**Background**

Chip factories move 300 mm wafers between tools in front-opening pods (FOUPs): closed boxes with a removable door. An overhead hoist carries the pod, people sometimes carry it by hand, and a load port opens it for a robot. We plan 30,000 a year.

**Goals**

- Hold 25 wafers (3.2 kg). Empty mass at most 5 kg.
- The hoist's flange, or any one hand grip, carries the full pod with a factor of 2.
- No wafer leaves its rest at 0.5 g toward the door.
- Pass a 1 mbar leak test. Stay under 10 mbar inside at 5 l/min of purge gas. Suction on the door at most 50 N.
- Staff can see the wafers, but light below 500 nm stays out.
- Charge drains from wafers and flange to the port's pins. Gripped faces measure 10^5 to 10^12 ohms a square.
- Works cost at most 250 euros, tools excluded.

**Constraints** (from the wafers' axis; heights above the pins' feet)

- SEMI E57: three 12 mm pins, two 80 forward and 115 each side, one 120 back; 10 mm of lead-in.
- SEMI E62: door 365 x 307, face 166 forward; two keys 129 each side of its middle turn 90° with at most 1.7 N m.
- SEMI E1.9: slots at 10 mm pitch, first wafer at 44.
- SEMI E47.1: top flange 142 square, conveyor rails.
- Purge nozzles 108 back and 100 each side (in), 120 forward and 150 each side (out), all meeting the pod at height 4.
- The port's clamp pulls down with 100 N under the middle.
- Storage bay 460 wide, 390 deep, 375 high.
- Use at 20 to 25 °C, washing in water at 60 °C, traces of HF and chlorine.
- We have a toolroom, clean moulding and assembly halls, machining, welding, thermoforming and printing. Suppliers offer sheet metal, castings, extrusions, rubber, springs, film, filters and fasteners.

The designer's answer:

## What the pod has to carry

At the mass limit the full pod weighs (5 + 3.2) x 9.81 = 80 N, so flange and grip are sized for 160 N. A wafer weighs 0.128 kg; at 0.5 g it pulls toward the door with 0.63 N. The door must hold all 25 back, squeeze a seal, and still open with 1.7 N m at each key.

Lengths below are from the wafers' axis.

## Main choices

| Question | Chosen | Rejected, and why |
|---|---|---|
| Shelves | Two columns, moulded first; the shell is moulded over their backs | One shot with the shell: each shelf reaches in to 132 mm at its ends but about 141 mm in the middle, an undercut for a core that leaves through the door |
| Wafer contacts | A thin conductive network in each column | Whole columns in PEEK: the two back plates alone are 2 x 194 x 257 x 2.6 mm = 260 cm³ of a resin many times dearer than polycarbonate |
| Door seal | A slanted lip | A solid cord: at 1 N/cm its 1.24 m loop needs 124 N, and the keys about 2.6 N m |
| Latch | Tips that turn, and slide under 1 mm on the frame | Wedged bolts: they rub further under load while pulling the door in, and shed particles |
| Flange | Slid into roof rails | Screws: their threads in plastic would carry the whole pod overhead |
| Pin grooves | In a separate base | In the shell: clear polycarbonate insulates, and worn grooves would scrap the shell |

## A clear box with shelves in its walls

The shell is amber polycarbonate, so staff see the wafers while short-wave light is absorbed. Walls are 3.5 mm. Over the columns they are two shots: a 2.6 mm column plate under 2.7 mm of shell. No fastener pierces the wall.

Inside each column lies a network of carbon-filled PEEK, with two contacts and a rear stop per wafer. PEEK resists wear and the acid traces, and does not melt when polycarbonate is moulded round it at about 300 °C. A tab at the top and a lead at the foot come out for earthing.

## Pulling the door home with a quarter turn

Each key turns a cam, whose two slots move an upper and a lower arm by 7 mm, outward to latch. Each arm turns a latch tip through 2 x asin(3.5/7.2) = 58°. On closing, the tip's noses swing freely into pockets in the frame, then bear on the pocket face and draw the door in. They end 3 mm behind the frame's edge with the door centred.

The lip is bent by 1.5 mm, for an estimated 13 N. The cushion's fingers press each wafer back on its stops with an estimated 1.0 to 1.5 N, some 32 N in all. That makes 45 N, or 11 N a tip. Each arm then needs 11 x 9.1/6.3 = 16 N; I allow 40 N for friction. The steepest part of the cam slot moves an arm 9.2 mm per radian, so a key needs 2 x 40 x 9.2 = 740 N mm, or 0.74 N m.

The slots dwell for 10° at both ends, so a loaded arm cannot turn the cam back. A waved over-centre spring holds each cam on its stops.

## Breathing without leaking

The lip's loop encloses about 351 x 297 mm. For 50 N of suction the valves must open below 50/0.104 m² = 480 Pa; for the leak test, above 100 Pa. The spring gives 0.0187 N on a lip 8.6 mm across (58 mm²), or 3.2 mbar. The poppet's weight shifts this to about 3.5 mbar at the inlets and 3.0 at the outlets, whose valves are reversed. A filter lies between each valve and the wafers.

## Lifting, docking and earthing

The flange's feet slide under two roof rails. At 160 N each lip takes 80 N at up to 4 mm from its root: 80 x 4/(60 x 2.6²/6) = 4.7 MPa, low for polycarbonate.

The handles snap on to bosses. The sills of their windows bear under the bosses, so the weight itself puts little load on the catches. But it hangs about 175 mm inside the sills, and the bosses are 174 mm apart: a pod held level by one grip at 160 N pulls 160 x 175/174 = 161 N outward at the upper boss, on its catches and the strap's tongue. Their hold must be worked out before release. A strap from each handle enters the flange's leg and locks it. The grips stand about 28 mm off the wall, enough for fingers, and the bay leaves room for fixed handles.

The base has three 90° grooves, 27 mm wide at the mouth. A grid of ribs ties its clamp openings to them.

Charge from the flange runs through strap, handle and tab into the network, then with the wafers' charge down the lead to base and pins.

## Materials and processes at 30,000 a year

Moulding repays its tools at this volume.

| Pieces | Material | Process and what it asks |
|---|---|---|
| Shell | Amber PC | Injection over both columns; core out through the door, slides, draft |
| Shelf columns | Amber PC | Injection over the networks; tapered shelves |
| Contact networks | PEEK ESD | Injection; strips thick enough to fill |
| Handles, flange, base | PC ESD | Injection; open channels, rails along the slide, hollow underside |
| Door housing, latch arms | PC ESD | Injection; even walls, slides for the rim's slots |
| Door panel; info plugs | Amber PC; PC | Injection; straight pull; parting through the barbs |
| Cams, cam springs, tips, cushion | PEEK ESD | Injection; parting off the working faces |
| Door gasket | TPE | Injection as one loop; parting off the lip |
| Grommets, valve seats | FKM | Compression moulding; small undercuts |
| Valve bodies, poppets, caps | PP | Injection; parting off the seat |
| Valve springs | Stainless 304 | Coiled |
| Label | PET film | Die cut; round corners |

Bought: eight 4.2 x 16 tapping screws and four PTFE filter discs, 25 x 0.3 mm.

## Order of assembly

1. Mould networks, columns, then shell; wash.
2. Build the valves into the grommets; push filters and grommets into the shell.
3. Snap the info plugs into the base and screw it on; it holds up the grommets.
4. Slide on the flange; snap on the handles, which lock it.
5. Fit gasket and cushion to the door housing, then arms with tips, springs, cams, panel and label.
6. Latch the door in; test leakage and resistance.

## Check against the brief

| Target | Verdict |
|---|---|
| 25 wafers, 10 mm pitch, first at 44 | Met as drawn; moulded pitch to be tested |
| 5 kg empty | Met: 4.4 kg from the pieces' volumes |
| Bay 460 x 390 x 375 | Met: 416 x 349 x 335 over collars, rear rail and flange rim |
| Flange and grip, factor 2 | To be tested; the rail lips see 4.7 MPa at 160 N; catches at the upper boss not yet worked out |
| 0.5 g toward the door | Estimate 1.0 N against 0.63 N; to be tested |
| 1 mbar leak test | Valves open at 3 mbar; seal to be tested |
| Under 10 mbar at 5 l/min | Estimate 7 mbar; to be tested |
| Door suction 50 N | 0.104 m² x 350 Pa = 36 N; spring tolerance to be tested |
| Light below 500 nm | To be tested on the amber grade |
| Charge path, surface resistance | Path complete; values to be tested |
| Key 90°, 1.7 N m | Turn met; torque estimate 0.74 N m, to be tested |
| Pins, 10 mm lead-in | Met: the mouth reaches 13.5 mm each side, 3.5 mm past the crown of a pin 10 mm off |
| Door, flange, rails, nozzles | Met: 365 x 307, 142 square, rails on both sides, nozzle faces at 4.0 |
| Clamp 100 N | Estimate 0.4 mm of give; to be tested |
| 60 °C wash, acid traces | Drains in base and panel; ageing to be tested; the 304 valve springs can pit and may need a more resistant alloy |
| 250 euros | Not costed; pieces and assembly to be priced before release; PEEK kept to small pieces, snaps and few screws serve it |

Weak spots that stay open:

- Latch, door and walls give under load and use up to half of the cushion's 2.8 mm preload, most at the middle wafers. Should a pull there show under 0.63 N, the door housing must be stiffened.
- The cam spring does not close a loaded latch left half turned; the key must reach its stop. The buyer is to say whether the ports check this.
- Shell and door panel are insulators, so their charge stays. The field at the wafers is to be measured, and the buyer asked whether the panel counts as gripped, which would need a dissipative grade.
- Filters can be changed only with the base off.

design.py (build123d, millimetres) builds the pieces and their assembly, and ends with product, the parts list, where each made piece names the folder of its shop programs. Part 1 of 2:

FILE: design.py
"""Front opening pod (FOUP) for 25 wafers of 300 mm. The door faces +x.
Shell, columns, handles, flange and door have their origin on the wafers' axis, at the height of the door's middle."""
from functools import cache
from math import asin, atan, cos, degrees, hypot, pi, radians, sin, sqrt, tan

from build123d import *

DRAFT = 1
PLAY = 0.2    # running clearance a side
PRESS = 0.1   # interference of a pressed fit
BEAD = 0.25   # the most that strips out of a mould

# SEMI E57 coupling; heights are above the feet of the load port's pins
DOOR_Z, FOOT, APEX = 166.5, 1, 14.5
PINS = [(80, 115), (80, -115), (-120, 0)]
GROOVE_IN, GROOVE_OUT = 0.68, 13    # share of a pin's radius, and reach beyond the pin

# SEMI E1.9 wafer slots
WAFER_R, WAFER_T, SLOTS, PITCH, FIRST_WAFER = 150, 0.775, 25, 10, 44
SLOT_R, SHELF_TIP, SHELF_T = 151.5, 132, 2.6
SHELF = [(-66, 156), (-66, SHELF_TIP), (-52, SHELF_TIP), (0, 146, 150), (52, SHELF_TIP), (64, SHELF_TIP), (76, 156)]
CONTACT_X, CONTACT_W, CONTACT_T, CONTACT_RISE, SHELF_DRAFT = 58, 3, 3.6, 1.6, 0.7
STOP_X, STOP_Y, STOP_H, STOP_PLAY = -73, 140, 7.5, 0.75    # rear stops, and their radial room round a wafer as it is set down
WAFERS = [FIRST_WAFER - DOOR_Z + k * PITCH for k in range(SLOTS)]
LEVELS = [z - CONTACT_RISE for z in WAFERS]

# SEMI E62 door
FACE, DOOR_W, DOOR_H, DOOR_R = 166, 365, 307, 22
KEY_Y, KEY_SLOT, KEY_SOCKET, KEY_TURN = 129, (5.5, 16), (5.3, 14), 90
PIN_HOLE, PIN_D, PIN_DEPTH, PIN_SLOT = (70, 105), 9.3, 11.5, 11.3

# Shell
WALL, TAPER, EDGE_R = 3.5, 1.5, 8    # wall
SIDE_WALL, COVER = 5.3, 2.7    # a side wall is two shots thick: the column's plate, and the shell's cover over it
ROOF, REAR, WAIST, REAR_R, WAIST_R = 139.7, -171, -159, 30, 400
SIDE, BULGE, BULGE_RUN, REAR_SIDE = SLOT_R + SIDE_WALL, 25, 13, 126
SHOULDER, SEAT = 94, 147
MOUTH, SHOULDER_RIB = (340, 289, 12), (350, 294, 18)
SEAT_FLANGE, FACE_FLANGE, FRAME_PLAY = (382, 326, 31), (387, 330, 33), 0.8
RIB_T, SIDE_RIBS, SIDE_RIB_PITCH = 2, 5, 63
FRAME_RIBS, ROOF_RIBS = (-150, -50, -25, 0, 25, 50, 150), (-125, -75, -50, -25, 0, 25, 50, 75, 125)
TEETH, TOOTH_PITCH, TEETH_Y = 17, 4.8, 101
COLUMN_X, COLUMN_Z, FIN_X, FIN_Y, FIN_T = (-107, 87), 128.7, (-153, -78), (130.5, 141.5), 3.4
COLUMN_LIP = 0.8    # the shell laps each column's rear edge, so that the core can leave past the column's nest
SKIRT, SKIRT_OUT = [(-30, -130), (-23, -141, 2), (10, -141, 2), (12, -130)], 0.3    # carries the earth lead down to the deck
REAR_PAD, REAR_PAD_D = (-160, 100), 9
LUG_X, LUG_Y, LUG_TOP, LUG_T, LUG_WEB, LUG_GUSSET = -152.5, 61, 145, 2, 8, 7
RAIL_OUT, RAIL_IN, RAIL_LIP, RAIL_Z, RAIL_STOP = 34.5, 31, 4, 151.5, 34
RAIL = [(-116, 135), (-98, 144, 20), (-54, 145.5, 10), (-44, 154.5, 8), (30, 154.5, 6), (42, 145, 6), (SHOULDER - 1, 144.5), (SHOULDER - 1, 135)]
STRAP_RIBS = [(3.6, [(-47, 33.5), (-35, 61), (-5, 120), (-3, 136)]), (6, [(37, 33.5), (37, 46), (78, 118), (92, 150)])]    # height, course
STEP_Z, STEP_GAP, STEP_RIBS = 145, 3, (-15.5, 0, 15.5)    # the notched rib ahead of the flange, and the low ribs through its notches
CROSS_RIBS, STRAP_POST = [(-28.5, 60), (1.5, 119)], (-30.7, 45, 153)    # x, y; and the post's x, reach and top
SCREWS = [(x, s * y) for x, y in ((117, 102), (0, 43), (-62, 105), (-122, 28)) for s in (1, -1)]
SCREW_BOSS, SCREW_SEAT = 9, 9.5
INLETS, OUTLETS = [(-108, 100), (-108, -100)], [(120, 150), (120, -150)]    # rear ports
SOCKET_D, SOCKET_DEPTH, SOCKET_Z, GRILLE_D = 25.6, 4.5, 21.7 - DOOR_Z, 21    # all four ceilings lie in one plane
SILL_Y, SILL_W, SILL_PLAY = 70, 10, 0.45    # runners under the door
DOOR_STOP_Z, DOOR_STOP_GAP, DOOR_KEY_Z = 100, 0.6, 125
POCKET_X, POCKET_T = 161, 9    # the face that the latch tips bear on, and the room behind it

# Veins
VEIN_W, VEIN_T, VEIN_X = 3.8, 1.6, (-104, 73)
STRIPS = LEVELS + [LEVELS[-1] + PITCH]
SPINES, SPINE_RUNS = ((-76, 11), (67, 2.8)), (4, 4, 5, 5, 4, 4)    # x and width; the strips that each length of the front spine ties
LOOPS, LOOP_REACH, LOOP_H, LOOP_W = (-112, -72, -22, 18, 68, 108), (25, 17), 22, 2.4
TAB_Z, TAB_Y, TAB_W, TAB_T, TAB_BOW = 120.9, 179, 5, 2.6, [(59, STRIPS[-2]), (55, 121.5), (44, 123), (41, STRIPS[-1])]
LEAD_X, LEAD_Z, LEAD_FOOT = -5.5, -129.5, -146
LEAD = [(SPINES[1][0] + 1, STRIPS[0] - 1), (58, LEAD_Z), (4, LEAD_Z), (LEAD_X, -136), (LEAD_X, LEAD_FOOT)]

# Handles
BOSSES, BOSS_W, BOSS_Y, BOSS_T = [(48.5, 121, 22), (1.5, -53, 26)], 24, 179, 2.2    # x, z, height
SOCKET_Y, SOCKET_T, SOCKET_PLAY = 172.5, 2, 0.3    # the bosses' step, on which the sockets land
SKIN, TAIL_Y, CUP_Y, CUP_BACK, GRIP_BACK, GRIP_Y, GRIP_OUT, RIM_W = 2.8, 162, 184, 181.5, 186.5, 194, 206, 3.8
TONGUE_Y, TONGUE_Z, TONGUE_W = 22, 163.1, 30
BARB, CATCH_W, CATCH_T = 0.7, 12, 1.3
BARB_Y = SOCKET_Y - BOSS_T - PLAY    # the barbs' faces, with room to spring in behind the boss's web
STRAP_DIMPLE, STRAP_DIMPLE_D = (42, 117, 146.25), 9
COLLARS, COLLAR_X, COLLAR_W, COLLAR_REACH, COLLAR_T = (95, -29), (49.5, 3), 47, (14, 12), 3.4
GRIP_X, GRIP_SWAY, GRIP_WAVE, GRIP_W, GRIP_RIBS, CHANNEL_W, CHANNEL_T = 23, 23, 290, 39, 19, 16, 2.4
DRAINS, DRAIN = (80.5, -16), (13, 8)
HANDLE_PATH = [(TONGUE_Y, TONGUE_Z), (45, 162.6, 4), (45.5, 147.4, 2), (173.5, 145.6, 38), (198, 119, 70), (GRIP_OUT, COLLARS[0])]
HOOD_X = (29, 71.5)
STRAP_PLAN = [(-TONGUE_W / 2, TONGUE_Y), (-TONGUE_W / 2 - 0.2, 30), (-28.5, 30), (-29, 45), (-28, 47), (8, 105, 60), (23, 158, 80), (32, 198), (68, 198),
              (72, 176, 40), (86, 150, 20), (74, 118, 60), (33, 46), (32.5, 30), (TONGUE_W / 2 + 0.2, 30), (TONGUE_W / 2, TONGUE_Y)]
BELL_AT, BELL = (3, -25), [(20, GRIP_OUT, 20), (38, 197, 30), (52.5, 181, 20), (58, TAIL_Y, 9), (110, TAIL_Y)]    # the lower hood's axis; radius, y
TAIL = [(-16, COLLARS[1]), (-17, -46, 50), (-27, -65, 12), (-47, -73, 6), (-28, -96, 35), (6, -102.5, 70), (35, -93, 12), (31.5, -79.5, 6), (24.5, -70, 15), (22, COLLARS[1])]
TAIL_CUP = [(-12.2, COLLARS[1]), (-13.2, -47, 50), (-30, -80), (21, -80), (18.2, COLLARS[1])]

# SEMI E47.1 robotic flange
FLANGE, FLANGE_Z, FLANGE_T, FLANGE_RIM, FLANGE_CORNER, NOTCH = 142, 163.5, 2.6, 6, 11, 5.7
NOTCHES = {0: (-30, 0, 50), 90: (-30, 0), 180: (0, 50), 270: (0,)}    # each edge's bearing, and the places along it
CONE_D, FLANGE_BEAD_Y, FLANGE_BEAD, BUTTON_D = 47, 38.5, (100, 12, 2), 15    # a bead's length, width and height
DIMPLES, DIMPLE_R, DIMPLE_H, DOME_AT = [(FLANGE / 2 - NOTCH, 0), (-37.5, FLANGE / 2), (-37.5, -FLANGE / 2)], 11, 4, 62.5
LEG_Y, LEG_X = 26.5, (-36, RAIL_STOP)

# Base, above the feet of the pins
BASE_T, BASE_DRAFT, DECK, FRONT_DECK = 2.5, 12, 24.5, 16.5
BASE = [(144, 184, 14), (-36, 184, 60), (-100, 170, 60), (-134, 160, 13), (-134, 100, 20), (-152, 50, 20)]
HOLLOWS, HOLLOW_R = [(-63, 172), (-31, 177.5), (52, 180.5)], 30    # upright scoops in the sloping wall: x, and the y that they reach in to
BASIN = [(130, 116, 8), (106, 116, 8), (80, 143, 8), (-45, 143, 10), (-140, 22, 8)]
CONVEYOR = [(161, 193, 4), (-102, 193, 38), (-106, 150), (135, 150), (143, 177), (161, 177, 4)]
BUMPER, REAR_RAIL, CONVEYOR_LIP, BUMPER_LIP = [(-128, 141), (-169, 141, 3)], [(-167, 113), (-183, 113, 7)], 7, 11.5
LIP = [(-110, 16), (-101, 14), (-90, CONVEYOR_LIP, 15), (146, CONVEYOR_LIP, 10), (156, 3.8, 8), (165, 3.8)]    # the top of a rail's lip, which climbs the wall at the rear
GUSSETS = [(-76, 173, 10), (-49, 179, 10), (-23, 179, 10), (29, 182, 10), (54, 180.5, 10), (77, 182, 10), (96, 182, 11), (112, 182, 11.5), (126, 182, 12)]    # x, the wall's y, top
FOOT_NOTCH = [(-166.5, 0), (-166.3, 3), (-162.5, 4.5, 1), (-160.5, 0)]
FORK_HOLES, FORK_D, WELL_D = [(-112.5, 135), (-112.5, -135)], 25, 30.6
RIBS_ACROSS, RIBS_ALONG = (-80, -48, -17, 17, 48, 76), [(0, -86, -17), (0, 17, 86), (24, -80, 86), (40, -130, -80), (62, -115, 132), (88, -80, 132)]    # x; y, from, to
CELL_DRAIN_D, CELL_DRAINS = 5, [((19,), (-135, -86, -55, -32, 32, 54, 81)), ((54, 68), (-86, -55, -32, 10, 32, 54, 100)), ((96,), (100,)), ((120,), (-55, -32, 10, 32, 54))]    # y, x
INFO_PADS, INFO_D, INFO_HEAD, INFO_H, INFO_BARB = [(-100, y) for y in (-50, -30, 30, 50)], 10, 1.5, 9, 0.6
RETAINERS = [(0, 36, 50), (100, 30, 60)]    # centre and front hold-downs: x, length, width

# Door
DOOR_T, RIM_T, DOOR_BACK, HUMP, HUMP_X = 2.5, 3.2, 150.5, (84, 270), 158
FLOOR, LID = DOOR_BACK + DOOR_T, FACE - DOOR_T
PANEL = [(177, 108), (172, 113), (172, 144.5, 12), (142, 144.5), (138, 148.5)]
PANEL_GAPS, PANEL_GAP_Z = [(29, 44), (70.5, 15)], 145.3    # y and width of the bays between the ears at top and bottom
SIDE_GAPS, SIDE_GAP_Y = [(0, 52), (57.5, 39), (104, 30)], 174.8    # z and length of the bays between the ears at the sides
ARROW = [(139.5, 0), (127.5, 7.5), (127.5, 3.5), (110, 3.5)]    # z, half width
GUIDE_Y, GUIDE_Z, POST_D, POST_BOSS = 109.5, (49.5, 121.5), 4, 8
POSTS = [(72, -16.5), (-72, 16.5)] + [(a * y, b * z) for y, z in [(57, 143), (163, 134), (170, 32), *((GUIDE_Y, z) for z in GUIDE_Z)] for a in (1, -1) for b in (1, -1)]
HOOKS = [(0, s * PANEL[-1][1], s * 90) for s in (1, -1)] + [(s * PANEL[0][0], z, 90 - s * 90) for s in (1, -1) for z in (83, 32, -32, -83)]    # y, z, bearing
HOOK_W, HOOK_L, HOOK_T, HOOK_DRAFT, HOOK_WINDOW_Z, PANEL_GATES = 8, 8, 1.3, 3, 144, [(110, -78), (-110, 78)]
LOUVRE_Z, LOUVRE_W, GRILLE_SINK, GRILLE_SLOPE = 130, 4.8, 1.2, 60
GRILLE = [(-88, 20.5, 2.5), (88, 20.5, 2.5), (88, 69, 5), (57, 71.5, 30), (34, 87, 25), (34, 140, 7), (-88, 140, 7)]
SIDE_GRILLE = [(171.5, 140, 6), (142, 140, 6), (146.5, 90, 100)]
VENTS = [[(-83, 40), (-33, 40), (-33, 135.5, 3), (-79.5, 135.5, 3), (-79.5, 62)],
         [(-23.5, 23.2, 1), (23.5, 23.2, 1), (23.5, 135.5, 3), (-23.5, 135.5, 3)],
         [(32, 30), (82, 30), (77, 65.5, 3), (53, 68.5, 28), (35, 80), (32, 80)]]
SIDE_VENT = [(151, 30), (167, 30), (167, 130), (146, 130), (151, 100)]
LABEL, LABEL_R, LABEL_T, LABEL_SINK = (56, 36), 2, 0.2, 0.6
LEAD_INS = [(a * SILL_Y, s * DOOR_H / 2, s * 90) for a in (1, -1) for s in (1, -1)] + [(s * DOOR_W / 2, z, 90 - s * 90) for s in (1, -1) for z in (50, -50)]
GASKET, GROOVE_W, LIP_OUT, GASKET_SQUEEZE = (342, 288, 13), 3, 4, 1.5
GROOVE_MOUTH, GROOVE_FLOOR, GROOVE_BEAD = DOOR_BACK - 1.7, DOOR_BACK + 1, 0.2
CUSHION_POSTS, CUSHION_PAD_Y, CUSHION_PRELOAD = (-107, -57, -7, 53, 103), 33, 2.8    # door, latch and stops give up to half of the preload
FINGER_W, FINGER_T, EYE_SLIT, PAD_CROWN, PAD_TURN = 5, 1.5, 40, 12, 15

# Latch; seen from outside, the keys open it clockwise
CAM_D, CAM_X, HUB_D, LOCKED_R, STROKE, FOLLOWER_D, DWELL = 74, 160.3, 22, 29, 7, 7, 10
ARM_X, ARM_T, ARM_Y, ARM_W, ARM_END = 157, 2.8, 113, 40, 140
ARM_WINDOWS = [[(99, 66), (113, 66), (127.5, 89), (99, 109)], [(128.5, 46), (128.5, 79), (119.5, 63), (119.5, 46)], [(128.5, 97), (128.5, 111), (119, 127), (119, 104)]]
ARM_BRACES = [(94.8, 115.2), (131.2, 89.7), (116.5, 65), (116.5, 50)]
ARM_REACH = 9    # how far an arm slides in without its cam, so that its tip clears the rim
TIP_X, TIP_Y, TIP_Z, TIP_W, BARREL_D, BARREL_W = 161.8, GUIDE_Y, 146.9, 36, 4, 9
JOURNAL_D, TRUNNION_D, TRUNNION_L, SEAT_PLAY = 3.6, 3, 4, 0.03
NOSE_Y, NOSE_W, NOSE_R = (TIP_W - BARREL_W) / 2, 7, 1.2
NOSE = (POCKET_X - NOSE_R - TIP_X, 9.1)    # the centre of a nose's round end, from the tip's axis
TOOTH_L, TOOTH_T, TOOTH_W, FORK_W, FORK_GAP, FORK_KNEE, FORK_FLARE = 7.2, 2.5, 6, 11.4, 2.9, 155.4, 37
TIP_TURN = 2 * degrees(asin(STROKE / 2 / TOOTH_L))
TOOTH = (-TOOTH_L * cos(radians(TIP_TURN / 2)), STROKE / 2)
CRANK_R, ANCHOR_Y, SPRING_T, SPRING_BOW, SPRING_WAVES, SPRING_PRELOAD, STOP_LUG = 17.5, 50, 1.5, 11.5, 4, 2, 3
CRANK = (-CRANK_R * cos(radians(KEY_TURN / 2)), -CRANK_R * sin(radians(KEY_TURN / 2)))

# Purge valves, which are also the pod's breathers
GROMMET_D, GROMMET_H, GROMMET_FLOOR, GROMMET_SQUEEZE, NOZZLE_D = 21, 17.5, 1.6, 0.4, 6
FILTER_D, FILTER_T, FILTER_SQUEEZE = 25, 0.3, 0.08
NOZZLE_Z = SOCKET_Z - FILTER_T + FILTER_SQUEEZE - GROMMET_H
VALVE_D, VALVE_H, VALVE_BORE, VALVE_SEAT, VALVE_T, VALVE_LIFT, CAP_Z, STEM_D = 15, 13, 12.2, 8, 1.5, 1.5, 9, 2
POPPET_Z, POPPET_T, CAP_BRIM = 3.1, 1.2, 1
COIL_D, COIL_WIRE, COIL_L = 5.2, 0.2, CAP_Z - POPPET_Z - POPPET_T

SIDE_VIEW = Plane.XZ    # sketches (x, z); its normal is -y
OUTWARD = Plane(origin=(0, 0, 0), x_dir=(1, 0, 0), z_dir=(0, 1, 0))    # sketches (x, -z)
PLAN_INWARD = Plane(origin=(0, 0, 0), x_dir=(1, 0, 0), z_dir=(0, 0, -1))    # sketches (x, -y)
UP = (Align.CENTER, Align.CENTER, Align.MIN)


def slope(angle):
    return tan(radians(angle))


def outline(corners, grow=0):
    """A face through corners (u, v) or (u, v, radius), grown all round."""
    with BuildSketch() as sketch:
        turn = sum(a[0] * b[1] - a[1] * b[0] for a, b in zip(corners, corners[1:] + corners[:1]))
        Polygon(*[c[:2] for c in corners[::1 if turn > 0 else -1]], align=None)
        for corner in (c for c in corners if len(c) == 3):
            fillet(sketch.vertices().sort_by_distance((*corner[:2], 0))[0], corner[2])
        if grow:
            offset(amount=grow, kind=Kind.INTERSECTION)
    return sketch.face()


def both_sides(corners):
    """Corners of a half outline, followed by their mirror images in the first axis."""
    return corners + [(c[0], -c[1], *c[2:]) for c in corners[::-1]]


def blade(plane, corners, root, draft=DRAFT):
    """A rib with that outline on the plane, root thick at its lowest corner and thinner above."""
    face, foot = outline(corners), Axis((0, min(c[1] for c in corners), 0), (1, 0, 0))
    flanks = [face.rotate(foot, -s * draft).translate((0, 0, s * root / 2)) for s in (1, -1)]
    return Solid.make_loft([f.outer_wire() for f in flanks], True).moved(plane.location)


def rings(*sections):
    """A straight-sided loft along x through rounded rectangles (x, (width, height, radius), growth)."""
    with BuildPart() as part:
        for x, (w, h, r), grow in sections:
            with BuildSketch(Plane.YZ.offset(x)):
                RectangleRounded(w + 2 * grow, h + 2 * grow, max(r + grow, 1))
        loft(ruled=True)
    return part.part


def turned(*corners):
    """A solid of revolution about z through corners (radius, z)."""
    with BuildPart() as part:
        with BuildSketch(Plane.XZ):
            add(outline(list(corners)))
        revolve()
    return part.part


def band(points, width, radius):
    """A strip of that width along a course with rounded bends."""
    with BuildSketch() as sketch:
        with BuildLine():
            FilletPolyline(*points, radius=radius)
            offset(amount=width / 2)
        make_face()
    return sketch.face()


def throat(plane, width, height):
    """A slot that is narrowest on the plane and flares along its normal, as a lead-in."""
    with BuildPart() as part:
        with BuildSketch(plane):
            Rectangle(width, height)
        extrude(amount=3.6, taper=-7)
        extrude(part.faces().sort_by_distance(plane.origin - plane.z_dir)[0], amount=0.6)
    return part.part


def roof(x):
    return ROOF + x * slope(TAPER)


def side(x):
    return SIDE / cos(radians(TAPER)) + x * slope(TAPER)


def shell_profile(grow=0):
    return outline([(WAIST, 0, WAIST_R)] + both_sides([(REAR, roof(REAR), REAR_R), (FACE + 50, roof(FACE + 50))]), grow)


def shell_plan(grow=0):
    """The side walls follow the wafer's edge from its middle to the rear stops."""
    knee, bulge = -SIDE * slope((BULGE - TAPER) / 2) - SIDE * sin(radians(TAPER)), radians(BULGE)
    hollow = (-SIDE * sin(bulge) - BULGE_RUN * cos(bulge), SIDE * cos(bulge) - BULGE_RUN * sin(bulge), 15)
    return outline(both_sides([(FACE + 40, side(FACE + 40)), (knee, side(knee), SIDE), hollow, (REAR - 10, REAR_SIDE)]), grow)


@cache
def within(depth):
    """All that lies more than depth inside the outer faces of the side walls."""
    with BuildPart() as part:
        with BuildSketch(Plane.XY.offset(-DOOR_H)):
            add(shell_plan(-depth))
        extrude(amount=2 * DOOR_H)
    return part.part


def in_wall(faces, outer, inner):
    """Faces of the side view, as a layer of the +y wall between two depths."""
    with BuildPart() as part:
        with BuildSketch(SIDE_VIEW):
            add(faces)
        extrude(amount=-DOOR_W)
        add(within(outer), mode=Mode.INTERSECT)
        add(within(inner), mode=Mode.SUBTRACT)
    return part.part


@cache
def hull(grow=0, sides=0):
    """The shell behind its shoulder as a solid: the outside, or less its walls the room in it."""
    with BuildPart() as part:
        add(within(-sides))
        with BuildSketch(SIDE_VIEW):
            add(shell_profile(grow))
        extrude(amount=DOOR_W, both=True, mode=Mode.INTERSECT)
        fillet([e for e in part.edges() if abs(e.center().Y) > 100 and e.center().X < FACE and (e.center().X < WAIST + 5 or abs(e.center().Z) > 100)], EDGE_R + grow)
        split(bisect_by=Plane.YZ.offset(SHOULDER - 1 - grow), keep=Keep.BOTTOM)
    return part.part


@cache
def shell_room():
    """All the room inside the shell and its door frame."""
    door, run = (DOOR_W, DOOR_H, DOOR_R), (SEAT - SHOULDER) * slope(TAPER)
    with BuildPart() as part:
        add(hull(-WALL, -SIDE_WALL))
        add(rings((SHOULDER, MOUTH, -WALL - run), (SEAT, MOUTH, -WALL)))
        add(rings((SEAT, door, FRAME_PLAY - (FACE - SEAT) * slope(DRAFT)), (FACE, door, FRAME_PLAY)))
        # Behind the columns the side walls thin down again
        x, y = COLUMN_X[0] + COLUMN_LIP, column_plate().bounding_box().min.Y - COLUMN_LIP
        with BuildPart(mode=Mode.PRIVATE) as behind:
            with BuildSketch(Plane.YZ.offset(x)):
                Rectangle(2 * y, 2 * COLUMN_Z - 2 * EDGE_R)
            extrude(amount=REAR - x, taper=DRAFT)
            add(hull(-WALL, -WALL), mode=Mode.INTERSECT)
        with BuildSketch():
            add(both_hands(outline([(x, y), (x, y + WALL), (x - 15, y + WALL), (x - 15, y - 15 * slope(DRAFT))])))
        extrude(amount=COLUMN_Z, both=True, mode=Mode.SUBTRACT)
        add(behind.part)
        # Two runners on the sill keep a door that is shut by hand near the height of the port's pins
        with BuildSketch(SIDE_VIEW.offset(SILL_Y), SIDE_VIEW.offset(-SILL_Y)):
            sill = -DOOR_H / 2
            add(outline([(SEAT, sill - SILL_PLAY + 0.2), (FACE - 1.5, sill - SILL_PLAY), (FACE, sill - FRAME_PLAY), (FACE, sill - 2), (SEAT, sill - 2)]))
        extrude(amount=SILL_W / 2, both=True, mode=Mode.SUBTRACT)
        # Four stops behind the door's rim, and two keys that meet the lugs of a door that is upside down
        for z, top in ((DOOR_STOP_Z, DOOR_BACK - DOOR_STOP_GAP), (-DOOR_STOP_Z, DOOR_BACK - DOOR_STOP_GAP), (-DOOR_KEY_Z, LID - 4)):
            with BuildSketch(Plane.YZ.offset(SEAT)):
                with Locations((0, z)), GridLocations(DOOR_W, 0, 2, 1):
                    Rectangle(9, WALL)
            extrude(amount=top - SEAT, taper=DRAFT, mode=Mode.SUBTRACT)
    return part.part


@cache
def column_plate():
    """The inner layer of the +y wall, which a shelf column takes."""
    return in_wall(outline(both_sides([(x, COLUMN_Z, 3) for x in COLUMN_X])), COVER, SIDE_WALL)


def fin():
    """One of the ribs that mark the slots on the rear of the +y wall."""
    rear, front = FIN_X
    with BuildPart() as part:
        with BuildSketch(OUTWARD.offset(REAR_SIDE)):
            with Locations(((rear + front) / 2, 0)):
                Rectangle(front - rear + 1, FIN_T)
        extrude(amount=FIN_Y[1] + 1 - REAR_SIDE, taper=3)
        split(bisect_by=Plane((rear, FIN_Y[0], 0), z_dir=(FIN_Y[0] - FIN_Y[1], front - rear, 0)), keep=Keep.BOTTOM)
        add(within(1), mode=Mode.SUBTRACT)
    return part.part


def lug():
    """A web across the roof's rear edge, with a gusset ahead of its outer end."""
    foot, out = roof(LUG_X) - 4, LUG_Y + LUG_WEB / 2
    with BuildPart() as part:
        add(blade(Plane.YZ.offset(LUG_X), [(out - LUG_WEB - 0.3, foot), (out - LUG_WEB, LUG_TOP, 1), (out, LUG_TOP, 1), (out + 0.3, foot)], LUG_T + 0.4))
        add(blade(SIDE_VIEW.offset(1.2 - out), [(LUG_X, foot), (LUG_X, LUG_TOP - 0.3), (LUG_X + 1.2, LUG_TOP - 0.3), (LUG_X + LUG_GUSSET, roof(LUG_X) - 0.5), (LUG_X + LUG_GUSSET + 0.2, foot)], LUG_T))
    return part.part


def boss_tunnels(x, z, h):
    """Two passages through a handle boss, one on each side of its step; the handle's barbs catch in the inner one."""
    rear, flare = x - BOSS_W / 2 - 0.5, 2 * (BOSS_W + 1) * slope(0.6)
    with BuildPart() as part:
        with BuildSketch(Plane.YZ.offset(rear)):
            for floor, ceiling, high in ((side(rear + BOSS_W) + 0.6, SOCKET_Y - BOSS_T, h), (SOCKET_Y, BOSS_Y - BOSS_T, h - 2 * BOSS_T)):
                with Locations(((floor + ceiling) / 2, z)):
                    RectangleRounded(ceiling - floor + flare, high, 1.5)
        extrude(amount=BOSS_W + 1, taper=0.6)
    return part.part


def handle_boss(x, z, h):
    """A hollow boss with a round nose. It stands on a taller plinth, whose top is the step."""
    with BuildPart() as part:
        with BuildSketch(OUTWARD.offset(SIDE - 2)):
            with Locations((x, -z)):
                Rectangle(BOSS_W + 0.5, h + 3 * SOCKET_T)
        extrude(amount=BOSS_Y - SIDE + 2, taper=0.6)
        with BuildSketch(Plane.YZ.offset(x)):
            half = [(SLOT_R, h / 2 + SOCKET_T + 0.3), (SOCKET_Y, h / 2 + SOCKET_T - 0.1, 0.5), (SOCKET_Y, h / 2), (BOSS_Y - 0.05, h / 2 - 0.1, 3.5)]
            with Locations((0, z)):
                add(outline(both_sides(half)))
        extrude(amount=BOSS_W, both=True, mode=Mode.INTERSECT)
        add(boss_tunnels(x, z, h), mode=Mode.SUBTRACT)
    return part.part


def rail_channel():
    """The tapered T slot between the roof rails, open to the rear."""
    with BuildPart() as part:
        for x in (REAR - 60, RAIL_STOP):
            open_by = -x * slope(0.6)
            y, z = RAIL_IN + open_by, RAIL_Z + open_by
            half = [(y, roof(REAR) - 8), (y, z), (y - RAIL_LIP, z), (y - RAIL_LIP, z + 8)]
            with BuildSketch(Plane.YZ.offset(x)):
                add(outline(half + [(-u, v) for u, v in half[::-1]]))
        loft(ruled=True)
    return part.part


def latch_windows():
    """The pockets in which the tips swing."""
    with BuildPart() as part:
        with BuildSketch(Plane.YZ.offset(POCKET_X)):
            with GridLocations(2 * TIP_Y, DOOR_H + 4, 2, 2):
                Rectangle(TIP_W + 3, 5)
        extrude(amount=-POCKET_T)
    return part.part


def purge_holes():
    """The opening over each filter, with a cross that backs it."""
    r, high = GRILLE_D / 2, 14
    with BuildPart() as part:
        with Locations(*[(x, y, SOCKET_Z) for x, y in INLETS + OUTLETS]):
            Cone(r, r - 0.15, high, align=UP)
            with Locations(Rot(), Rot(0, 0, 90)):
                add(blade(SIDE_VIEW, [(-r - 1, 0.5), (r + 1, 0.5), (r + 1, high), (-r - 1, high)], 1.4, -0.75), mode=Mode.SUBTRACT)
    return part.part


@cache
def shell_body():
    """The shell with the room for its columns still filled."""
    run, door = (SEAT - SHOULDER) * slope(TAPER), (DOOR_W, DOOR_H, DOOR_R)
    frame_y, frame_z, flange_y, flange_z = DOOR_W / 2 + 2, DOOR_H / 2 + 2, SEAT_FLANGE[0] / 2 - 0.5, SEAT_FLANGE[1] / 2 - 0.5
    with BuildPart() as frame:
        add(rings((SHOULDER - WALL, SHOULDER_RIB, -22), (SHOULDER - WALL + 0.5, SHOULDER_RIB, 0), (SHOULDER - 0.2, SHOULDER_RIB, 0), (SHOULDER, SHOULDER_RIB, -8)))
        add(rings((SHOULDER - 1, MOUTH, -run), (SEAT - 1, MOUTH, 0)))
        add(rings((SEAT - WALL, SEAT_FLANGE, -24), (SEAT - WALL + 0.5, SEAT_FLANGE, 0), (SEAT - 0.2, SEAT_FLANGE, 0), (SEAT, SEAT_FLANGE, -8)))
        add(rings((SEAT - 1, door, FRAME_PLAY + DOOR_T), (FACE - 1, door, FRAME_PLAY + DOOR_T)))
        add(rings((FACE - WALL, FACE_FLANGE, -10), (FACE - WALL + 0.3, FACE_FLANGE, 0), (FACE, FACE_FLANGE, 0)))
        # Ribs between shoulder, seat flange and face flange
        side_rib = blade(Plane.XY, [(SHOULDER - 1, 166), (SHOULDER - 1, 174.5), (SEAT - 2, 178), (SEAT - 2, flange_y), (FACE - 1, flange_y), (FACE - 1, 166)], RIB_T + 0.6)
        frame_rib = blade(SIDE_VIEW, [(SEAT - 1, frame_z - 2), (SEAT - 1, flange_z), (FACE - 1, flange_z), (FACE - 1, frame_z - 2)], RIB_T)
        tooth = blade(SIDE_VIEW, [(POCKET_X + 0.3, frame_z), (POCKET_X + 0.5, flange_z), (FACE - 1, flange_z), (FACE - 1, frame_z)], RIB_T)
        for turn in (0, 180):
            with Locations(Rot(turn, 0, 0)):
                with Locations(*[(0, 0, (k - SIDE_RIBS // 2) * SIDE_RIB_PITCH) for k in range(SIDE_RIBS)]):
                    add(side_rib)
                with Locations(*[(0, y, 0) for y in FRAME_RIBS]):
                    add(frame_rib)
                with GridLocations(0, 2 * TEETH_Y, 1, 2), GridLocations(0, TOOTH_PITCH, 1, TEETH):
                    add(tooth)
        with Locations(*[(0, y, 0) for y in ROOF_RIBS]):
            add(blade(SIDE_VIEW, [(SHOULDER - 1, 142), (SHOULDER - 1, 146.5), (SEAT - 1, 152), (SEAT - 1, 142)], RIB_T))
    with BuildPart() as rails:
        add(blade(SIDE_VIEW, RAIL, 2 * RAIL_OUT))
        add(rail_channel(), mode=Mode.SUBTRACT)
        # The flange's legs stop against a low notched rib; the rails, and three ribs between them, run on to the shoulder
        step = [(RAIL_STOP - 0.2, 160), (RAIL_STOP - 0.2, STEP_Z), (RAIL_STOP + 2.5, STEP_Z), (RAIL_STOP + 2.7, 137), (SHOULDER, 137), (SHOULDER, 160)]
        add(blade(SIDE_VIEW, step, 2 * RAIL_IN, -DRAFT), mode=Mode.SUBTRACT)
        with Locations(*[(0, y, 0) for y in STEP_RIBS]):
            add(blade(SIDE_VIEW, [(RAIL_STOP - 1, ROOF), (RAIL_STOP - 1, STEP_Z + 1), (RAIL_STOP + 4, STEP_Z + 1), (RAIL_STOP + 4, ROOF)], STEP_GAP + RIB_T, -DRAFT), mode=Mode.SUBTRACT)
            add(blade(SIDE_VIEW, [(RAIL_STOP + 0.2, ROOF - 1), (RAIL_STOP + 0.4, STEP_Z - 1.5), (SHOULDER - 1, STEP_Z - 1), (SHOULDER - 1, ROOF - 1)], RIB_T))
    with BuildPart() as bosses:
        # Blind bosses for the base, and purge sockets
        for x, y in SCREWS:
            with Locations((x, y, SCREW_SEAT - DOOR_Z)):
                Cone(SCREW_BOSS / 2, SCREW_BOSS / 2 + 0.25, DOOR_Z - SCREW_SEAT - roof(x) + 1, align=UP)
        for x, y in INLETS + OUTLETS:
            with Locations((x, y, SOCKET_Z - SOCKET_DEPTH)):
                Cone(SOCKET_D / 2 + 1.7, SOCKET_D / 2 + 2, 2.5 - roof(x) - SOCKET_Z + SOCKET_DEPTH, align=UP)
                Cone(SOCKET_D / 2 + 0.08, SOCKET_D / 2, SOCKET_DEPTH, align=UP, mode=Mode.SUBTRACT)
    with BuildPart() as part:
        add(hull())
        add(both_hands(lug(), in_wall(outline(SKIRT), -SKIRT_OUT, SIDE_WALL - SKIRT_OUT), *(handle_boss(*boss) for boss in BOSSES)))
        # Low ribs that edge the saddle straps
        for top, points in STRAP_RIBS:
            with BuildSketch(Plane.XY.offset(ROOF - 2.5)):
                add(band(points, RIB_T, 15))
                mirror(about=Plane.XZ)
            extrude(amount=top + 2.5, taper=DRAFT)
        with BuildSketch(Plane.XY.offset(ROOF - 2)):
            with Locations(*[(x, s * y) for x, y in CROSS_RIBS for s in (1, -1)]):
                Rectangle(14, RIB_T)
        extrude(amount=STRAP_RIBS[0][0] + 1.7, taper=DRAFT)
        # A post close behind each strap keeps it, and by its tongue the flange, from sliding back
        x, reach, top = STRAP_POST
        post = blade(Plane.YZ.offset(x), [(RAIL_OUT - 1, ROOF - 2.5), (RAIL_OUT - 1, top), (reach, top, 2), (reach + 0.5, ROOF - 2.5)], WALL)
        add(both_hands(post))
        # Round pads in the rear corners of the side walls
        with BuildSketch(SIDE_VIEW.offset(-REAR_SIDE)):
            with Locations((REAR_PAD[0], 0)), GridLocations(0, 2 * REAR_PAD[1], 1, 2):
                Circle(REAR_PAD_D / 2)
        add(other_hand(extrude(amount=-2.7)))
        for turn in (0, 180):
            with Locations(*[Pos(0, 0, z) * Rot(turn, 0, 0) for z in LEVELS[1:]]):
                add(fin())
        add([frame.part, rails.part, bosses.part])
        add([shell_room(), latch_windows(), purge_holes()], mode=Mode.SUBTRACT)
        for x, y in SCREWS:
            with Locations((x, y, SCREW_SEAT - DOOR_Z)):
                Cone(1.9, 1.74, DOOR_Z - SCREW_SEAT - roof(x) + 0.5, align=UP, mode=Mode.SUBTRACT)
    return part.part


@cache
def make_shell():
    with BuildPart() as part:
        add(shell_body())
        add(both_hands(column_plate(), earth_lead(), vein_tab()), mode=Mode.SUBTRACT)
    return part.part


@cache
def vein_contacts():
    """One level's two wafer contacts and its rear stop, at z = 0. The stop's upper half is a lead-in that dies into the wall."""
    root, face = SLOT_R + 5, WAFER_R + STOP_PLAY
    with BuildPart() as part:
        with BuildSketch(SIDE_VIEW.offset(-STOP_Y)):
            with Locations((STOP_X, STOP_H / 2)):
                Rectangle(CONTACT_W + 0.4, STOP_H)
        extrude(amount=STOP_Y - SHELF_TIP + 3, taper=DRAFT)
        add(turned((0, -1), (face, -1), (face, STOP_H / 2), (SLOT_R + 0.7, STOP_H), (0, STOP_H)), mode=Mode.SUBTRACT)
        with BuildSketch(SIDE_VIEW.offset(-root)):
            with GridLocations(2 * CONTACT_X, 0, 2, 1):
                Rectangle(CONTACT_W, CONTACT_T)
        extrude(amount=root - SHELF_TIP + 0.3, taper=SHELF_DRAFT)
        add(within(COVER + VEIN_T / 3), mode=Mode.INTERSECT)
    return part.part


def vein_tab():
    """The top tab, which stands out through the shell beside the upper boss; the handle's jaws pinch it."""
    x, half = SPINES[1][0], TAB_W / 2
    root = side(x) - COVER - VEIN_T / 3
    return blade(Plane.XY.offset(TAB_Z), [(x - half - 0.4, root), (x - half, TAB_Y, 1), (x + half, TAB_Y, 1), (x + half + 0.4, root)], TAB_T, 0.6)


@cache
def earth_lead():
    """Runs back from the foot of the front spine, and curves down through the shell's skirt into the base's deck."""
    return in_wall(band(LEAD, VEIN_W, 8), COVER, COVER + VEIN_T)


def vein_reliefs():
    """All of the veins that stands out of the column's plate."""
    return [*(Pos(0, 0, z) * vein_contacts() for z in LEVELS), vein_tab(), earth_lead()]


@cache
def make_veins():
    """The conductive network of the +y column, under the shell's wall: a strip along each shelf, two spines and their loops."""
    (rear, rear_w), (front, front_w) = SPINES
    with BuildSketch() as net:
        for (x, _), reach in zip(SPINES, LOOP_REACH):
            with BuildSketch(mode=Mode.PRIVATE) as loop:
                SlotOverall(2 * reach, LOOP_H)
                SlotOverall(2 * (reach - LOOP_W), LOOP_H - 2 * LOOP_W, mode=Mode.SUBTRACT)
                split(bisect_by=Plane.YZ)
            with Locations(*[(x, z) for z in LOOPS]):
                add(loop.sketch)
        with Locations(*[(VEIN_X[0], z) for z in STRIPS]):
            Rectangle(VEIN_X[1] - VEIN_X[0], VEIN_W, align=(Align.MIN, Align.CENTER))
        with Locations((rear, STRIPS[0] - VEIN_W / 2)):
            Rectangle(rear_w, SLOTS * PITCH + VEIN_W, align=(Align.CENTER, Align.MIN))
        # The front spine is broken between its loops
        for k, run in enumerate(SPINE_RUNS):
            with Locations((front, STRIPS[sum(SPINE_RUNS[:k])] - PITCH / 3)):
                Rectangle(front_w, (run - 1 / 3) * PITCH, align=(Align.CENTER, Align.MIN))
        add(band(TAB_BOW, LOOP_W, 4))
        with Locations((front, TAB_Z)):
            Rectangle(TAB_W + 2, PITCH)
        Rectangle(2 * DOOR_W, 2 * STRIPS[-1] + VEIN_W, mode=Mode.INTERSECT)
    with BuildPart() as part:
        add(in_wall(net.sketch, COVER, COVER + VEIN_T))
        add(vein_reliefs())
    return part.part


@cache
def column_body():
    """A shelf column with the room for its veins still filled."""
    with BuildPart() as shelf:
        add(blade(PLAN_INWARD, [(x, -y, *radius) for x, y, *radius in SHELF], SHELF_T, SHELF_DRAFT))
        add(within(SIDE_WALL - 0.5), mode=Mode.INTERSECT)
    with BuildPart() as part:
        add(column_plate())
        with Locations(*[(0, 0, z) for z in LEVELS]):
            add(shelf.part)
    return part.part


@cache
def make_column():
    with BuildPart() as part:
        add(column_body())
        add(make_veins(), mode=Mode.SUBTRACT)
    return part.part


def grip_x(z):
    """The S-curve of the grip between its collars."""
    return GRIP_X + GRIP_SWAY * sin(2 * pi * (z - sum(COLLARS) / 2) / GRIP_WAVE)


def along_grip(half):
    """A section (x, y), mirrored about the grip's middle and carried from collar to collar."""
    with BuildPart() as part:
        for z in (COLLARS[1] + (COLLARS[0] - COLLARS[1]) * k / 8 for k in range(9)):
            with BuildSketch(Plane(origin=(grip_x(z), 0, z))):
                add(outline(half + [(-c[0], *c[1:]) for c in half[::-1]]))
        loft()
    return part.part


@cache
def under_strap(depth=0):
    """All that lies more than depth inside the outer face of the strap and the upper hood."""
    with BuildPart() as part:
        with BuildSketch(Plane.YZ):
            add(outline([(-40, HANDLE_PATH[0][1] + 62 * slope(1.25)), *HANDLE_PATH[1:], (GRIP_OUT, 60), (-40, 60)], -depth))
        extrude(amount=150, both=True)
    return part.part


@cache
def under_tail(depth=0):
    """The same for the lower hood: a bell that runs out into the flat tail."""
    with BuildPart() as part:
        with BuildSketch():
            add(outline([(-10, 0), (-10, GRIP_OUT), *BELL, (BELL[-1][0], 0)], -depth))
            split(bisect_by=Plane.YZ)
        revolve(axis=Axis.Y)
    return Pos(BELL_AT[0], 0, BELL_AT[1]) * part.part


def outward(corners, y, taper):
    """An outline of the side view, from y out past the grip."""
    with BuildPart() as part:
        with BuildSketch(SIDE_VIEW.offset(-y)):
            add(outline(corners))
        extrude(amount=y - GRIP_OUT - 4, taper=taper)
    return part.part


@cache
def handle_hollows():
    """The two cups and the grip's channel, all open outward."""
    x0, x1 = HOOD_X[0] + RIM_W, HOOD_X[1] - RIM_W
    cup = [(x0, COLLARS[0]), (x0, FLANGE_Z), (x1, FLANGE_Z), (x1, COLLARS[0])]
    return [outward(cup, CUP_Y, -0.6), outward(TAIL_CUP, CUP_Y, -0.6), along_grip([(CHANNEL_W / 2 - 0.4, GRIP_BACK + SKIN, 7), (CHANNEL_W / 2, GRIP_OUT + 4)])]


def grip_rib(z):
    """Stands square to the grip's curve, and bows from the channel's lips down to the rails."""
    lean = atan(grip_x(z + 0.5) - grip_x(z - 0.5))
    reach = (GRIP_W / 2 - 1) * cos(lean)
    half = [(reach, GRIP_BACK + SKIN), (reach - 0.4, GRIP_OUT - 0.3, 10)]
    return blade(Plane.XY, half + [(-c[0], *c[1:]) for c in half[::-1]], RIB_T).moved(Pos(grip_x(z), 0, z) * Rot(0, degrees(lean), 0))


def collar():
    """A plate across the grip's end, which thins both ways from the parting."""
    half = COLLAR_W / 2
    out, back = (blade(Plane.XY, [(half, 0), (half - 0.4, reach, 8), (0.4 - half, reach, 8), (-half, 0)], COLLAR_T, 0.6) for reach in COLLAR_REACH)
    return out.fuse(back.mirror(Plane.XZ))


def handle_windows():
    """Windows for the bosses, and two drain holes in the channel's floor. Each sill bears under its boss, so a lift does not load the strap."""
    with BuildPart() as part:
        for x, z, h in BOSSES:
            with BuildSketch(SIDE_VIEW.offset(-SOCKET_Y)):
                with Locations((x, z + SOCKET_PLAY / 2)):
                    Rectangle(BOSS_W + 2 * SOCKET_PLAY, h + SOCKET_PLAY)
            extrude(amount=SOCKET_Y - CUP_Y - 0.1, taper=-0.6)
        with BuildSketch(SIDE_VIEW.offset(0.5 - GRIP_BACK)):
            with Locations(*[(grip_x(z), z) for z in DRAINS]):
                RectangleRounded(*DRAIN, 1.5)
        extrude(amount=-10, taper=-3)
    return part.part


@cache
def make_handle():
    """The +y handle with its saddle strap."""
    with BuildPart() as strap:
        with BuildSketch(Plane.XY.offset(COLLARS[0])):
            add(outline(STRAP_PLAN))
        extrude(amount=FLANGE_Z + 1 - COLLARS[0])
        add(under_strap(), mode=Mode.INTERSECT)
        add(under_strap(SKIN), mode=Mode.SUBTRACT)
    with BuildPart() as hood:
        add(outward([(HOOD_X[0], COLLARS[0]), (HOOD_X[0], FLANGE_Z), (HOOD_X[1], FLANGE_Z), (HOOD_X[1], COLLARS[0])], CUP_BACK, 0.6))
        add(under_strap(), mode=Mode.INTERSECT)
        fillet([e for e in hood.edges() if min(e.bounding_box().size.Y, e.bounding_box().size.Z) > 1], 2)
        with BuildSketch(Plane.XY.offset(COLLARS[0])):
            add(outline([(HOOD_X[0] - 0.5, CUP_BACK, 4.5), (HOOD_X[1] + 0.5, CUP_BACK, 4.5), (HOOD_X[1] + 0.5, GRIP_OUT + 4), (HOOD_X[0] - 0.5, GRIP_OUT + 4)]))
        extrude(amount=FLANGE_Z, mode=Mode.INTERSECT)
    with BuildPart() as tail:
        add(outward(TAIL, TAIL_Y - SKIN - 1, 0.6))
        add(under_tail(), mode=Mode.INTERSECT)
        add(under_tail(SKIN).split(SIDE_VIEW.offset(-CUP_BACK)), mode=Mode.SUBTRACT)
    with BuildPart() as part:
        add([strap.part, hood.part, tail.part])
        # Grip: a channel between two collars, with a rail along each edge of its smooth back and ribs from lip to rail
        wall, rail = CHANNEL_W / 2 + CHANNEL_T, GRIP_W / 2
        back = [(wall, GRIP_BACK), (rail - 0.15, GRIP_BACK + 1.5, 3), (rail, GRIP_Y)]
        add(along_grip([*back, (rail - CHANNEL_T, GRIP_Y), (rail - CHANNEL_T - 0.3, GRIP_BACK + SKIN + 1), (wall + 0.2, GRIP_BACK + SKIN + 0.5), (wall - 0.1, GRIP_OUT)]))
        add([grip_rib(COLLARS[1] + (COLLARS[0] - COLLARS[1]) * (k + 1.3) / (GRIP_RIBS + 1.6)) for k in range(GRIP_RIBS)])
        add(handle_hollows(), mode=Mode.SUBTRACT)
        with Locations(*[(x, GRIP_Y, z) for x, z in zip(COLLAR_X, COLLARS)]):
            add(collar())
        with Locations(STRAP_DIMPLE):
            Cone(STRAP_DIMPLE_D / 2 - 1, STRAP_DIMPLE_D / 2 + 1, 0.4, align=UP, mode=Mode.SUBTRACT)
        # Behind each window a short socket takes the boss's nose; it is open at both ends for the catches
        for x, z, h in BOSSES:
            with BuildSketch(SIDE_VIEW.offset(-SOCKET_Y)):
                with Locations((x, z)):
                    RectangleRounded(BOSS_W + 2 * (SOCKET_T + SOCKET_PLAY), h + 2 * (SOCKET_T + SOCKET_PLAY), 1.5)
                    Rectangle(2 * BOSS_W, CATCH_W + 4, mode=Mode.SUBTRACT)
            extrude(amount=SOCKET_Y - CUP_BACK - 0.2, taper=-0.6)
        add(handle_windows(), mode=Mode.SUBTRACT)
        near, ledge = BOSS_W / 2 + SOCKET_PLAY, BARB_Y
        barb = [(near, ledge), (near - PLAY - BARB, ledge), (near - PLAY - BARB, ledge - 0.5), (near, ledge - 2.8)]
        catch = blade(Plane.XY, [(near + 0.12, CUP_BACK + 0.2), *barb, (near + CATCH_T - 0.1, ledge - 2.8), (near + CATCH_T + 0.2, CUP_BACK + 0.2)], CATCH_W, -HOOK_DRAFT)
        for turn in (0, 180):
            with Locations(*[Pos(x, 0, z) * Rot(0, turn, 0) for x, z, _ in BOSSES]):
                add(catch)
        # Two jaws pinch the veins' tab, so that the handle is earthed at rest and when it is lifted
        grip = TAB_T / 2 - (TAB_Y - 1.5 - SIDE) * slope(0.6) - 0.04
        jaw = [(CUP_BACK + 1, grip), (TAB_Y - 1.5, grip), (TAB_Y - 2.5, grip + 0.5), (TAB_Y - 2.5, grip + 1.6), (CUP_BACK + 1, grip + 1.8)]
        add([blade(Plane.YZ.offset(SPINES[1][0]), [(y, TAB_Z + s * z) for y, z in jaw], TAB_W, 0) for s in (1, -1)])
    return part.part


def flange_outline(inset=0):
    half, notch, corner, corners = FLANGE / 2 - inset, NOTCH + 0.4 * inset, FLANGE_CORNER - 0.6 * inset, []
    for bearing, places in NOTCHES.items():
        edge = [(half, corner - half)]
        for p in sorted(places):
            edge += [(half, p - notch), (half - notch, p), (half, p + notch)]
        c, s = cos(radians(bearing)), sin(radians(bearing))
        corners += [(u * c - v * s, u * s + v * c) for u, v in edge + [(half, half - corner)]]
    return outline(corners)

@cache
def make_flange():
    top, (length, width, high) = FLANGE_Z + FLANGE_T, FLANGE_BEAD
    crown = (width ** 2 / 4 + high ** 2) / (2 * high)
    with BuildPart() as blank:
        with BuildSketch(Plane.XY.offset(FLANGE_Z)):
            add(flange_outline())
        extrude(amount=FLANGE_RIM, taper=DRAFT)
        fillet(blank.edges().group_by(Axis.Z)[-1], 1)
    with BuildPart() as bead:
        add(turned(*both_sides([(0, (length - width) / 2 + crown), (crown, (length - width) / 2 + crown, crown - 0.1)])), rotation=(0, 90, 0))
        split(bisect_by=Plane.XY.offset(crown - high - 0.5))
    with BuildPart() as tops:
        # Two round beads, each with a button at its rear end, and three domes over the hoist's locating dimples
        for y in (FLANGE_BEAD_Y, -FLANGE_BEAD_Y):
            with Locations((0, y, top + high - crown)):
                add(bead.part)
            with Locations(((BUTTON_D - length) / 2 - 1, y, top)):
                add(turned((0, -0.5), (BUTTON_D / 2 + 0.3, -0.5), (BUTTON_D / 2 - 1.5, high + 0.3, 3), (0, high + 0.3)))
        with Locations(*[(min(x, DOME_AT), max(min(y, DOME_AT), -DOME_AT), FLANGE_Z) for x, y in DIMPLES]):
            add(turned((0, 1), (DIMPLE_R + 1, 1), (DIMPLE_R + 1, 2), (4, 5, 8), (0, 5)))
        add(blank.part, mode=Mode.INTERSECT)
    with BuildPart() as part:
        add(blank.part)
        with BuildSketch(Plane.XY.offset(top)):
            add(flange_outline(3.4))
        extrude(amount=FLANGE_RIM, taper=-8, mode=Mode.SUBTRACT)
        add(tops.part)
        with Locations(*[(x, y, FLANGE_Z) for x, y in DIMPLES]):
            Cone(DIMPLE_R, 0.5, DIMPLE_H, align=UP, mode=Mode.SUBTRACT)
        # The underside rises outward from the legs, for the slides
        with BuildSketch(Plane.YZ):
            add(outline([(LEG_Y + 2, FLANGE_Z), (LEG_Y + 52, FLANGE_Z), (LEG_Y + 52, FLANGE_Z + 50 * slope(0.6))]))
            mirror(about=Plane.YZ)
        extrude(amount=FLANGE, both=True, mode=Mode.SUBTRACT)
        # Centring cone, 35 across at 45 degrees
        r = CONE_D / 2
        with Locations((0, 0, FLANGE_Z)):
            add(turned((0, -4), (r - 6.5, -4), (r - 1.5, 1), (r + 6, 1), (r + 6, FLANGE_T - 0.3), (r + 3, FLANGE_T + 0.6, 3), (r + 1.5, FLANGE_RIM, 1.5), (0, FLANGE_RIM)))
            add(turned((0, -1.5), (r - 7.5, -1.5), (r, FLANGE_RIM), (0, FLANGE_RIM)), mode=Mode.SUBTRACT)
        # Legs stand on the roof; their feet slide under the lips of the rails, which take the hoist's load
        add(flange_legs())
    return part.part


def tongue_window():
    """Pinches the strap's tongue, which locks the flange and earths it."""
    y = LEG_Y - 2.5
    return throat(Plane((0, y, TONGUE_Z - SKIN / 2 - (y - TONGUE_Y) * slope(1.25)), x_dir=(1, 0, 0), z_dir=(0, 1, 0)), TONGUE_W + 0.3, SKIN - PRESS)


def flange_legs():
    with BuildPart() as part:
        for x in LEG_X:
            open_by = -x * slope(0.6) - PLAY
            y, z = RAIL_IN + open_by, RAIL_Z + open_by
            leg = y - RAIL_LIP
            with BuildSketch(Plane.YZ.offset(x)):
                add(outline([(leg - 3.2, FLANGE_Z + 1), (leg - 2.7, roof(x)), (leg - 0.2, roof(x)), (leg, z - 3), (y, z - 2.8), (y, z - 0.1), (leg, z), (leg, FLANGE_Z + 1)]))
        loft(ruled=True)
        with BuildSketch(SIDE_VIEW):
            add(outline([(LEG_X[0] + 0.6, ROOF - 5), (LEG_X[1] - 0.6, ROOF - 5), (LEG_X[1], FLANGE_Z + 2), (LEG_X[0], FLANGE_Z + 2)]))
        extrude(amount=-FLANGE, mode=Mode.INTERSECT)
        add(tongue_window(), mode=Mode.SUBTRACT)
        mirror(about=Plane.XZ)
    return part.part


def groove(pin, wall):
    """One 90 degree groove of the coupling, or with a wall the ridge over it."""
    r, high = hypot(*pin), APEX + wall * sqrt(2)
    with BuildPart() as part:
        for z, wide, long in ((FOOT, high - FOOT, 0.5), (high - 0.3, 0.3, 0)):
            with BuildSketch(Plane(origin=(0, 0, z), x_dir=(*pin, 0), z_dir=(0, 0, 1))):
                with Locations(((GROOVE_IN * r + r + GROOVE_OUT) / 2, 0)):
                    Rectangle(r + GROOVE_OUT - GROOVE_IN * r + 2 * (wall + long), 2 * wide)
        loft(ruled=True)
    return part.part


def basin(inset):
    """The room inside the base's border. On top, a grid of ribs in it ties the hold-downs to the grooves."""
    floor, reach = Plane.XY.offset(FOOT + BASE_T - inset), BASIN[3][1] + 2
    across = [(x, 0, RIB_T + 0.2, 2 * reach) for x in RIBS_ACROSS]
    along = [((a + b) / 2, s * y, b - a, RIB_T + 0.2) for y, a, b in RIBS_ALONG for s in ((1, -1) if y else (1,))]
    with BuildPart() as part:
        with BuildSketch(floor):
            add(outline(both_sides(BASIN), inset))
        extrude(amount=DECK, taper=-2)
        for x, y, length, width in [] if inset else across + along:
            with BuildSketch(floor):
                with Locations((x, y)):
                    Rectangle(length, width)
            extrude(amount=DECK, taper=0.75, mode=Mode.SUBTRACT)
    return part.part


@cache
def mound(inset=0):
    """The base's raised border and all that rises from its floor: the outside, or with inset = BASE_T the hollow under it."""
    with BuildPart() as part:
        with BuildSketch(Plane.XY.offset(FOOT)):
            add(outline(both_sides(BASE), -inset))
        extrude(amount=DECK + 2, taper=BASE_DRAFT)
        with BuildSketch(SIDE_VIEW):
            add(outline([(-200, -9), (-200, DECK), (62, DECK, 40), (92, FRONT_DECK, 40), (200, FRONT_DECK), (200, -9)], -inset))
        extrude(amount=DOOR_W, both=True, mode=Mode.INTERSECT)
        fillet([e for e in part.edges() if e.bounding_box().min.Z > FRONT_DECK - 4 and (e.length < 200 or abs(e.center().Y) > 1)], 4 - inset)
        with Locations(*[(x, s * (y + HOLLOW_R), FOOT) for x, y in HOLLOWS for s in (1, -1)]):
            Cone(HOLLOW_R + inset, HOLLOW_R + inset + 0.4, DECK, align=UP, mode=Mode.SUBTRACT)
        add(basin(inset), mode=Mode.SUBTRACT)
        with Locations(*[(x, y, FRONT_DECK - inset) for x, y in INLETS]):
            Cone(WELL_D / 2 + inset, WELL_D / 2 + inset + 0.3, DECK - FRONT_DECK + 1, align=UP, mode=Mode.SUBTRACT)
        add([groove(pin, BASE_T - inset) for pin in PINS])
        with Locations(*[(x, y, FOOT) for x, y in SCREWS]):
            Cone(9 - inset, 8.5 - inset, SCREW_SEAT - FOOT - inset, align=UP)
        with Locations(*[(x, y, FOOT) for x, y in INFO_PADS]):
            Cylinder(INFO_D / 2 + 4 - inset, INFO_HEAD + BASE_T - inset, align=UP)
        for x, length, width in RETAINERS:
            with BuildSketch(Plane(origin=(x, 0, FOOT))):
                RectangleRounded(length - 2 * inset, width - 2 * inset, 6 - inset)
            extrude(amount=9 - inset, taper=2)
    return part.part


def tray(corners, height):
    with BuildPart() as part:
        with BuildSketch(Plane.XY.offset(FOOT)):
            add(outline(corners))
        extrude(amount=height - FOOT, taper=DRAFT)
        with BuildSketch(Plane.XY.offset(FOOT + BASE_T)):
            add(outline(corners, -BASE_T))
        extrude(amount=height, taper=-DRAFT, mode=Mode.SUBTRACT)
    return part.part


def foot_notches():
    """A notch under each side of the bumper leaves a small foot at its corner."""
    return both_hands(blade(SIDE_VIEW.offset(4 - BUMPER[0][1]), FOOT_NOTCH, 12))
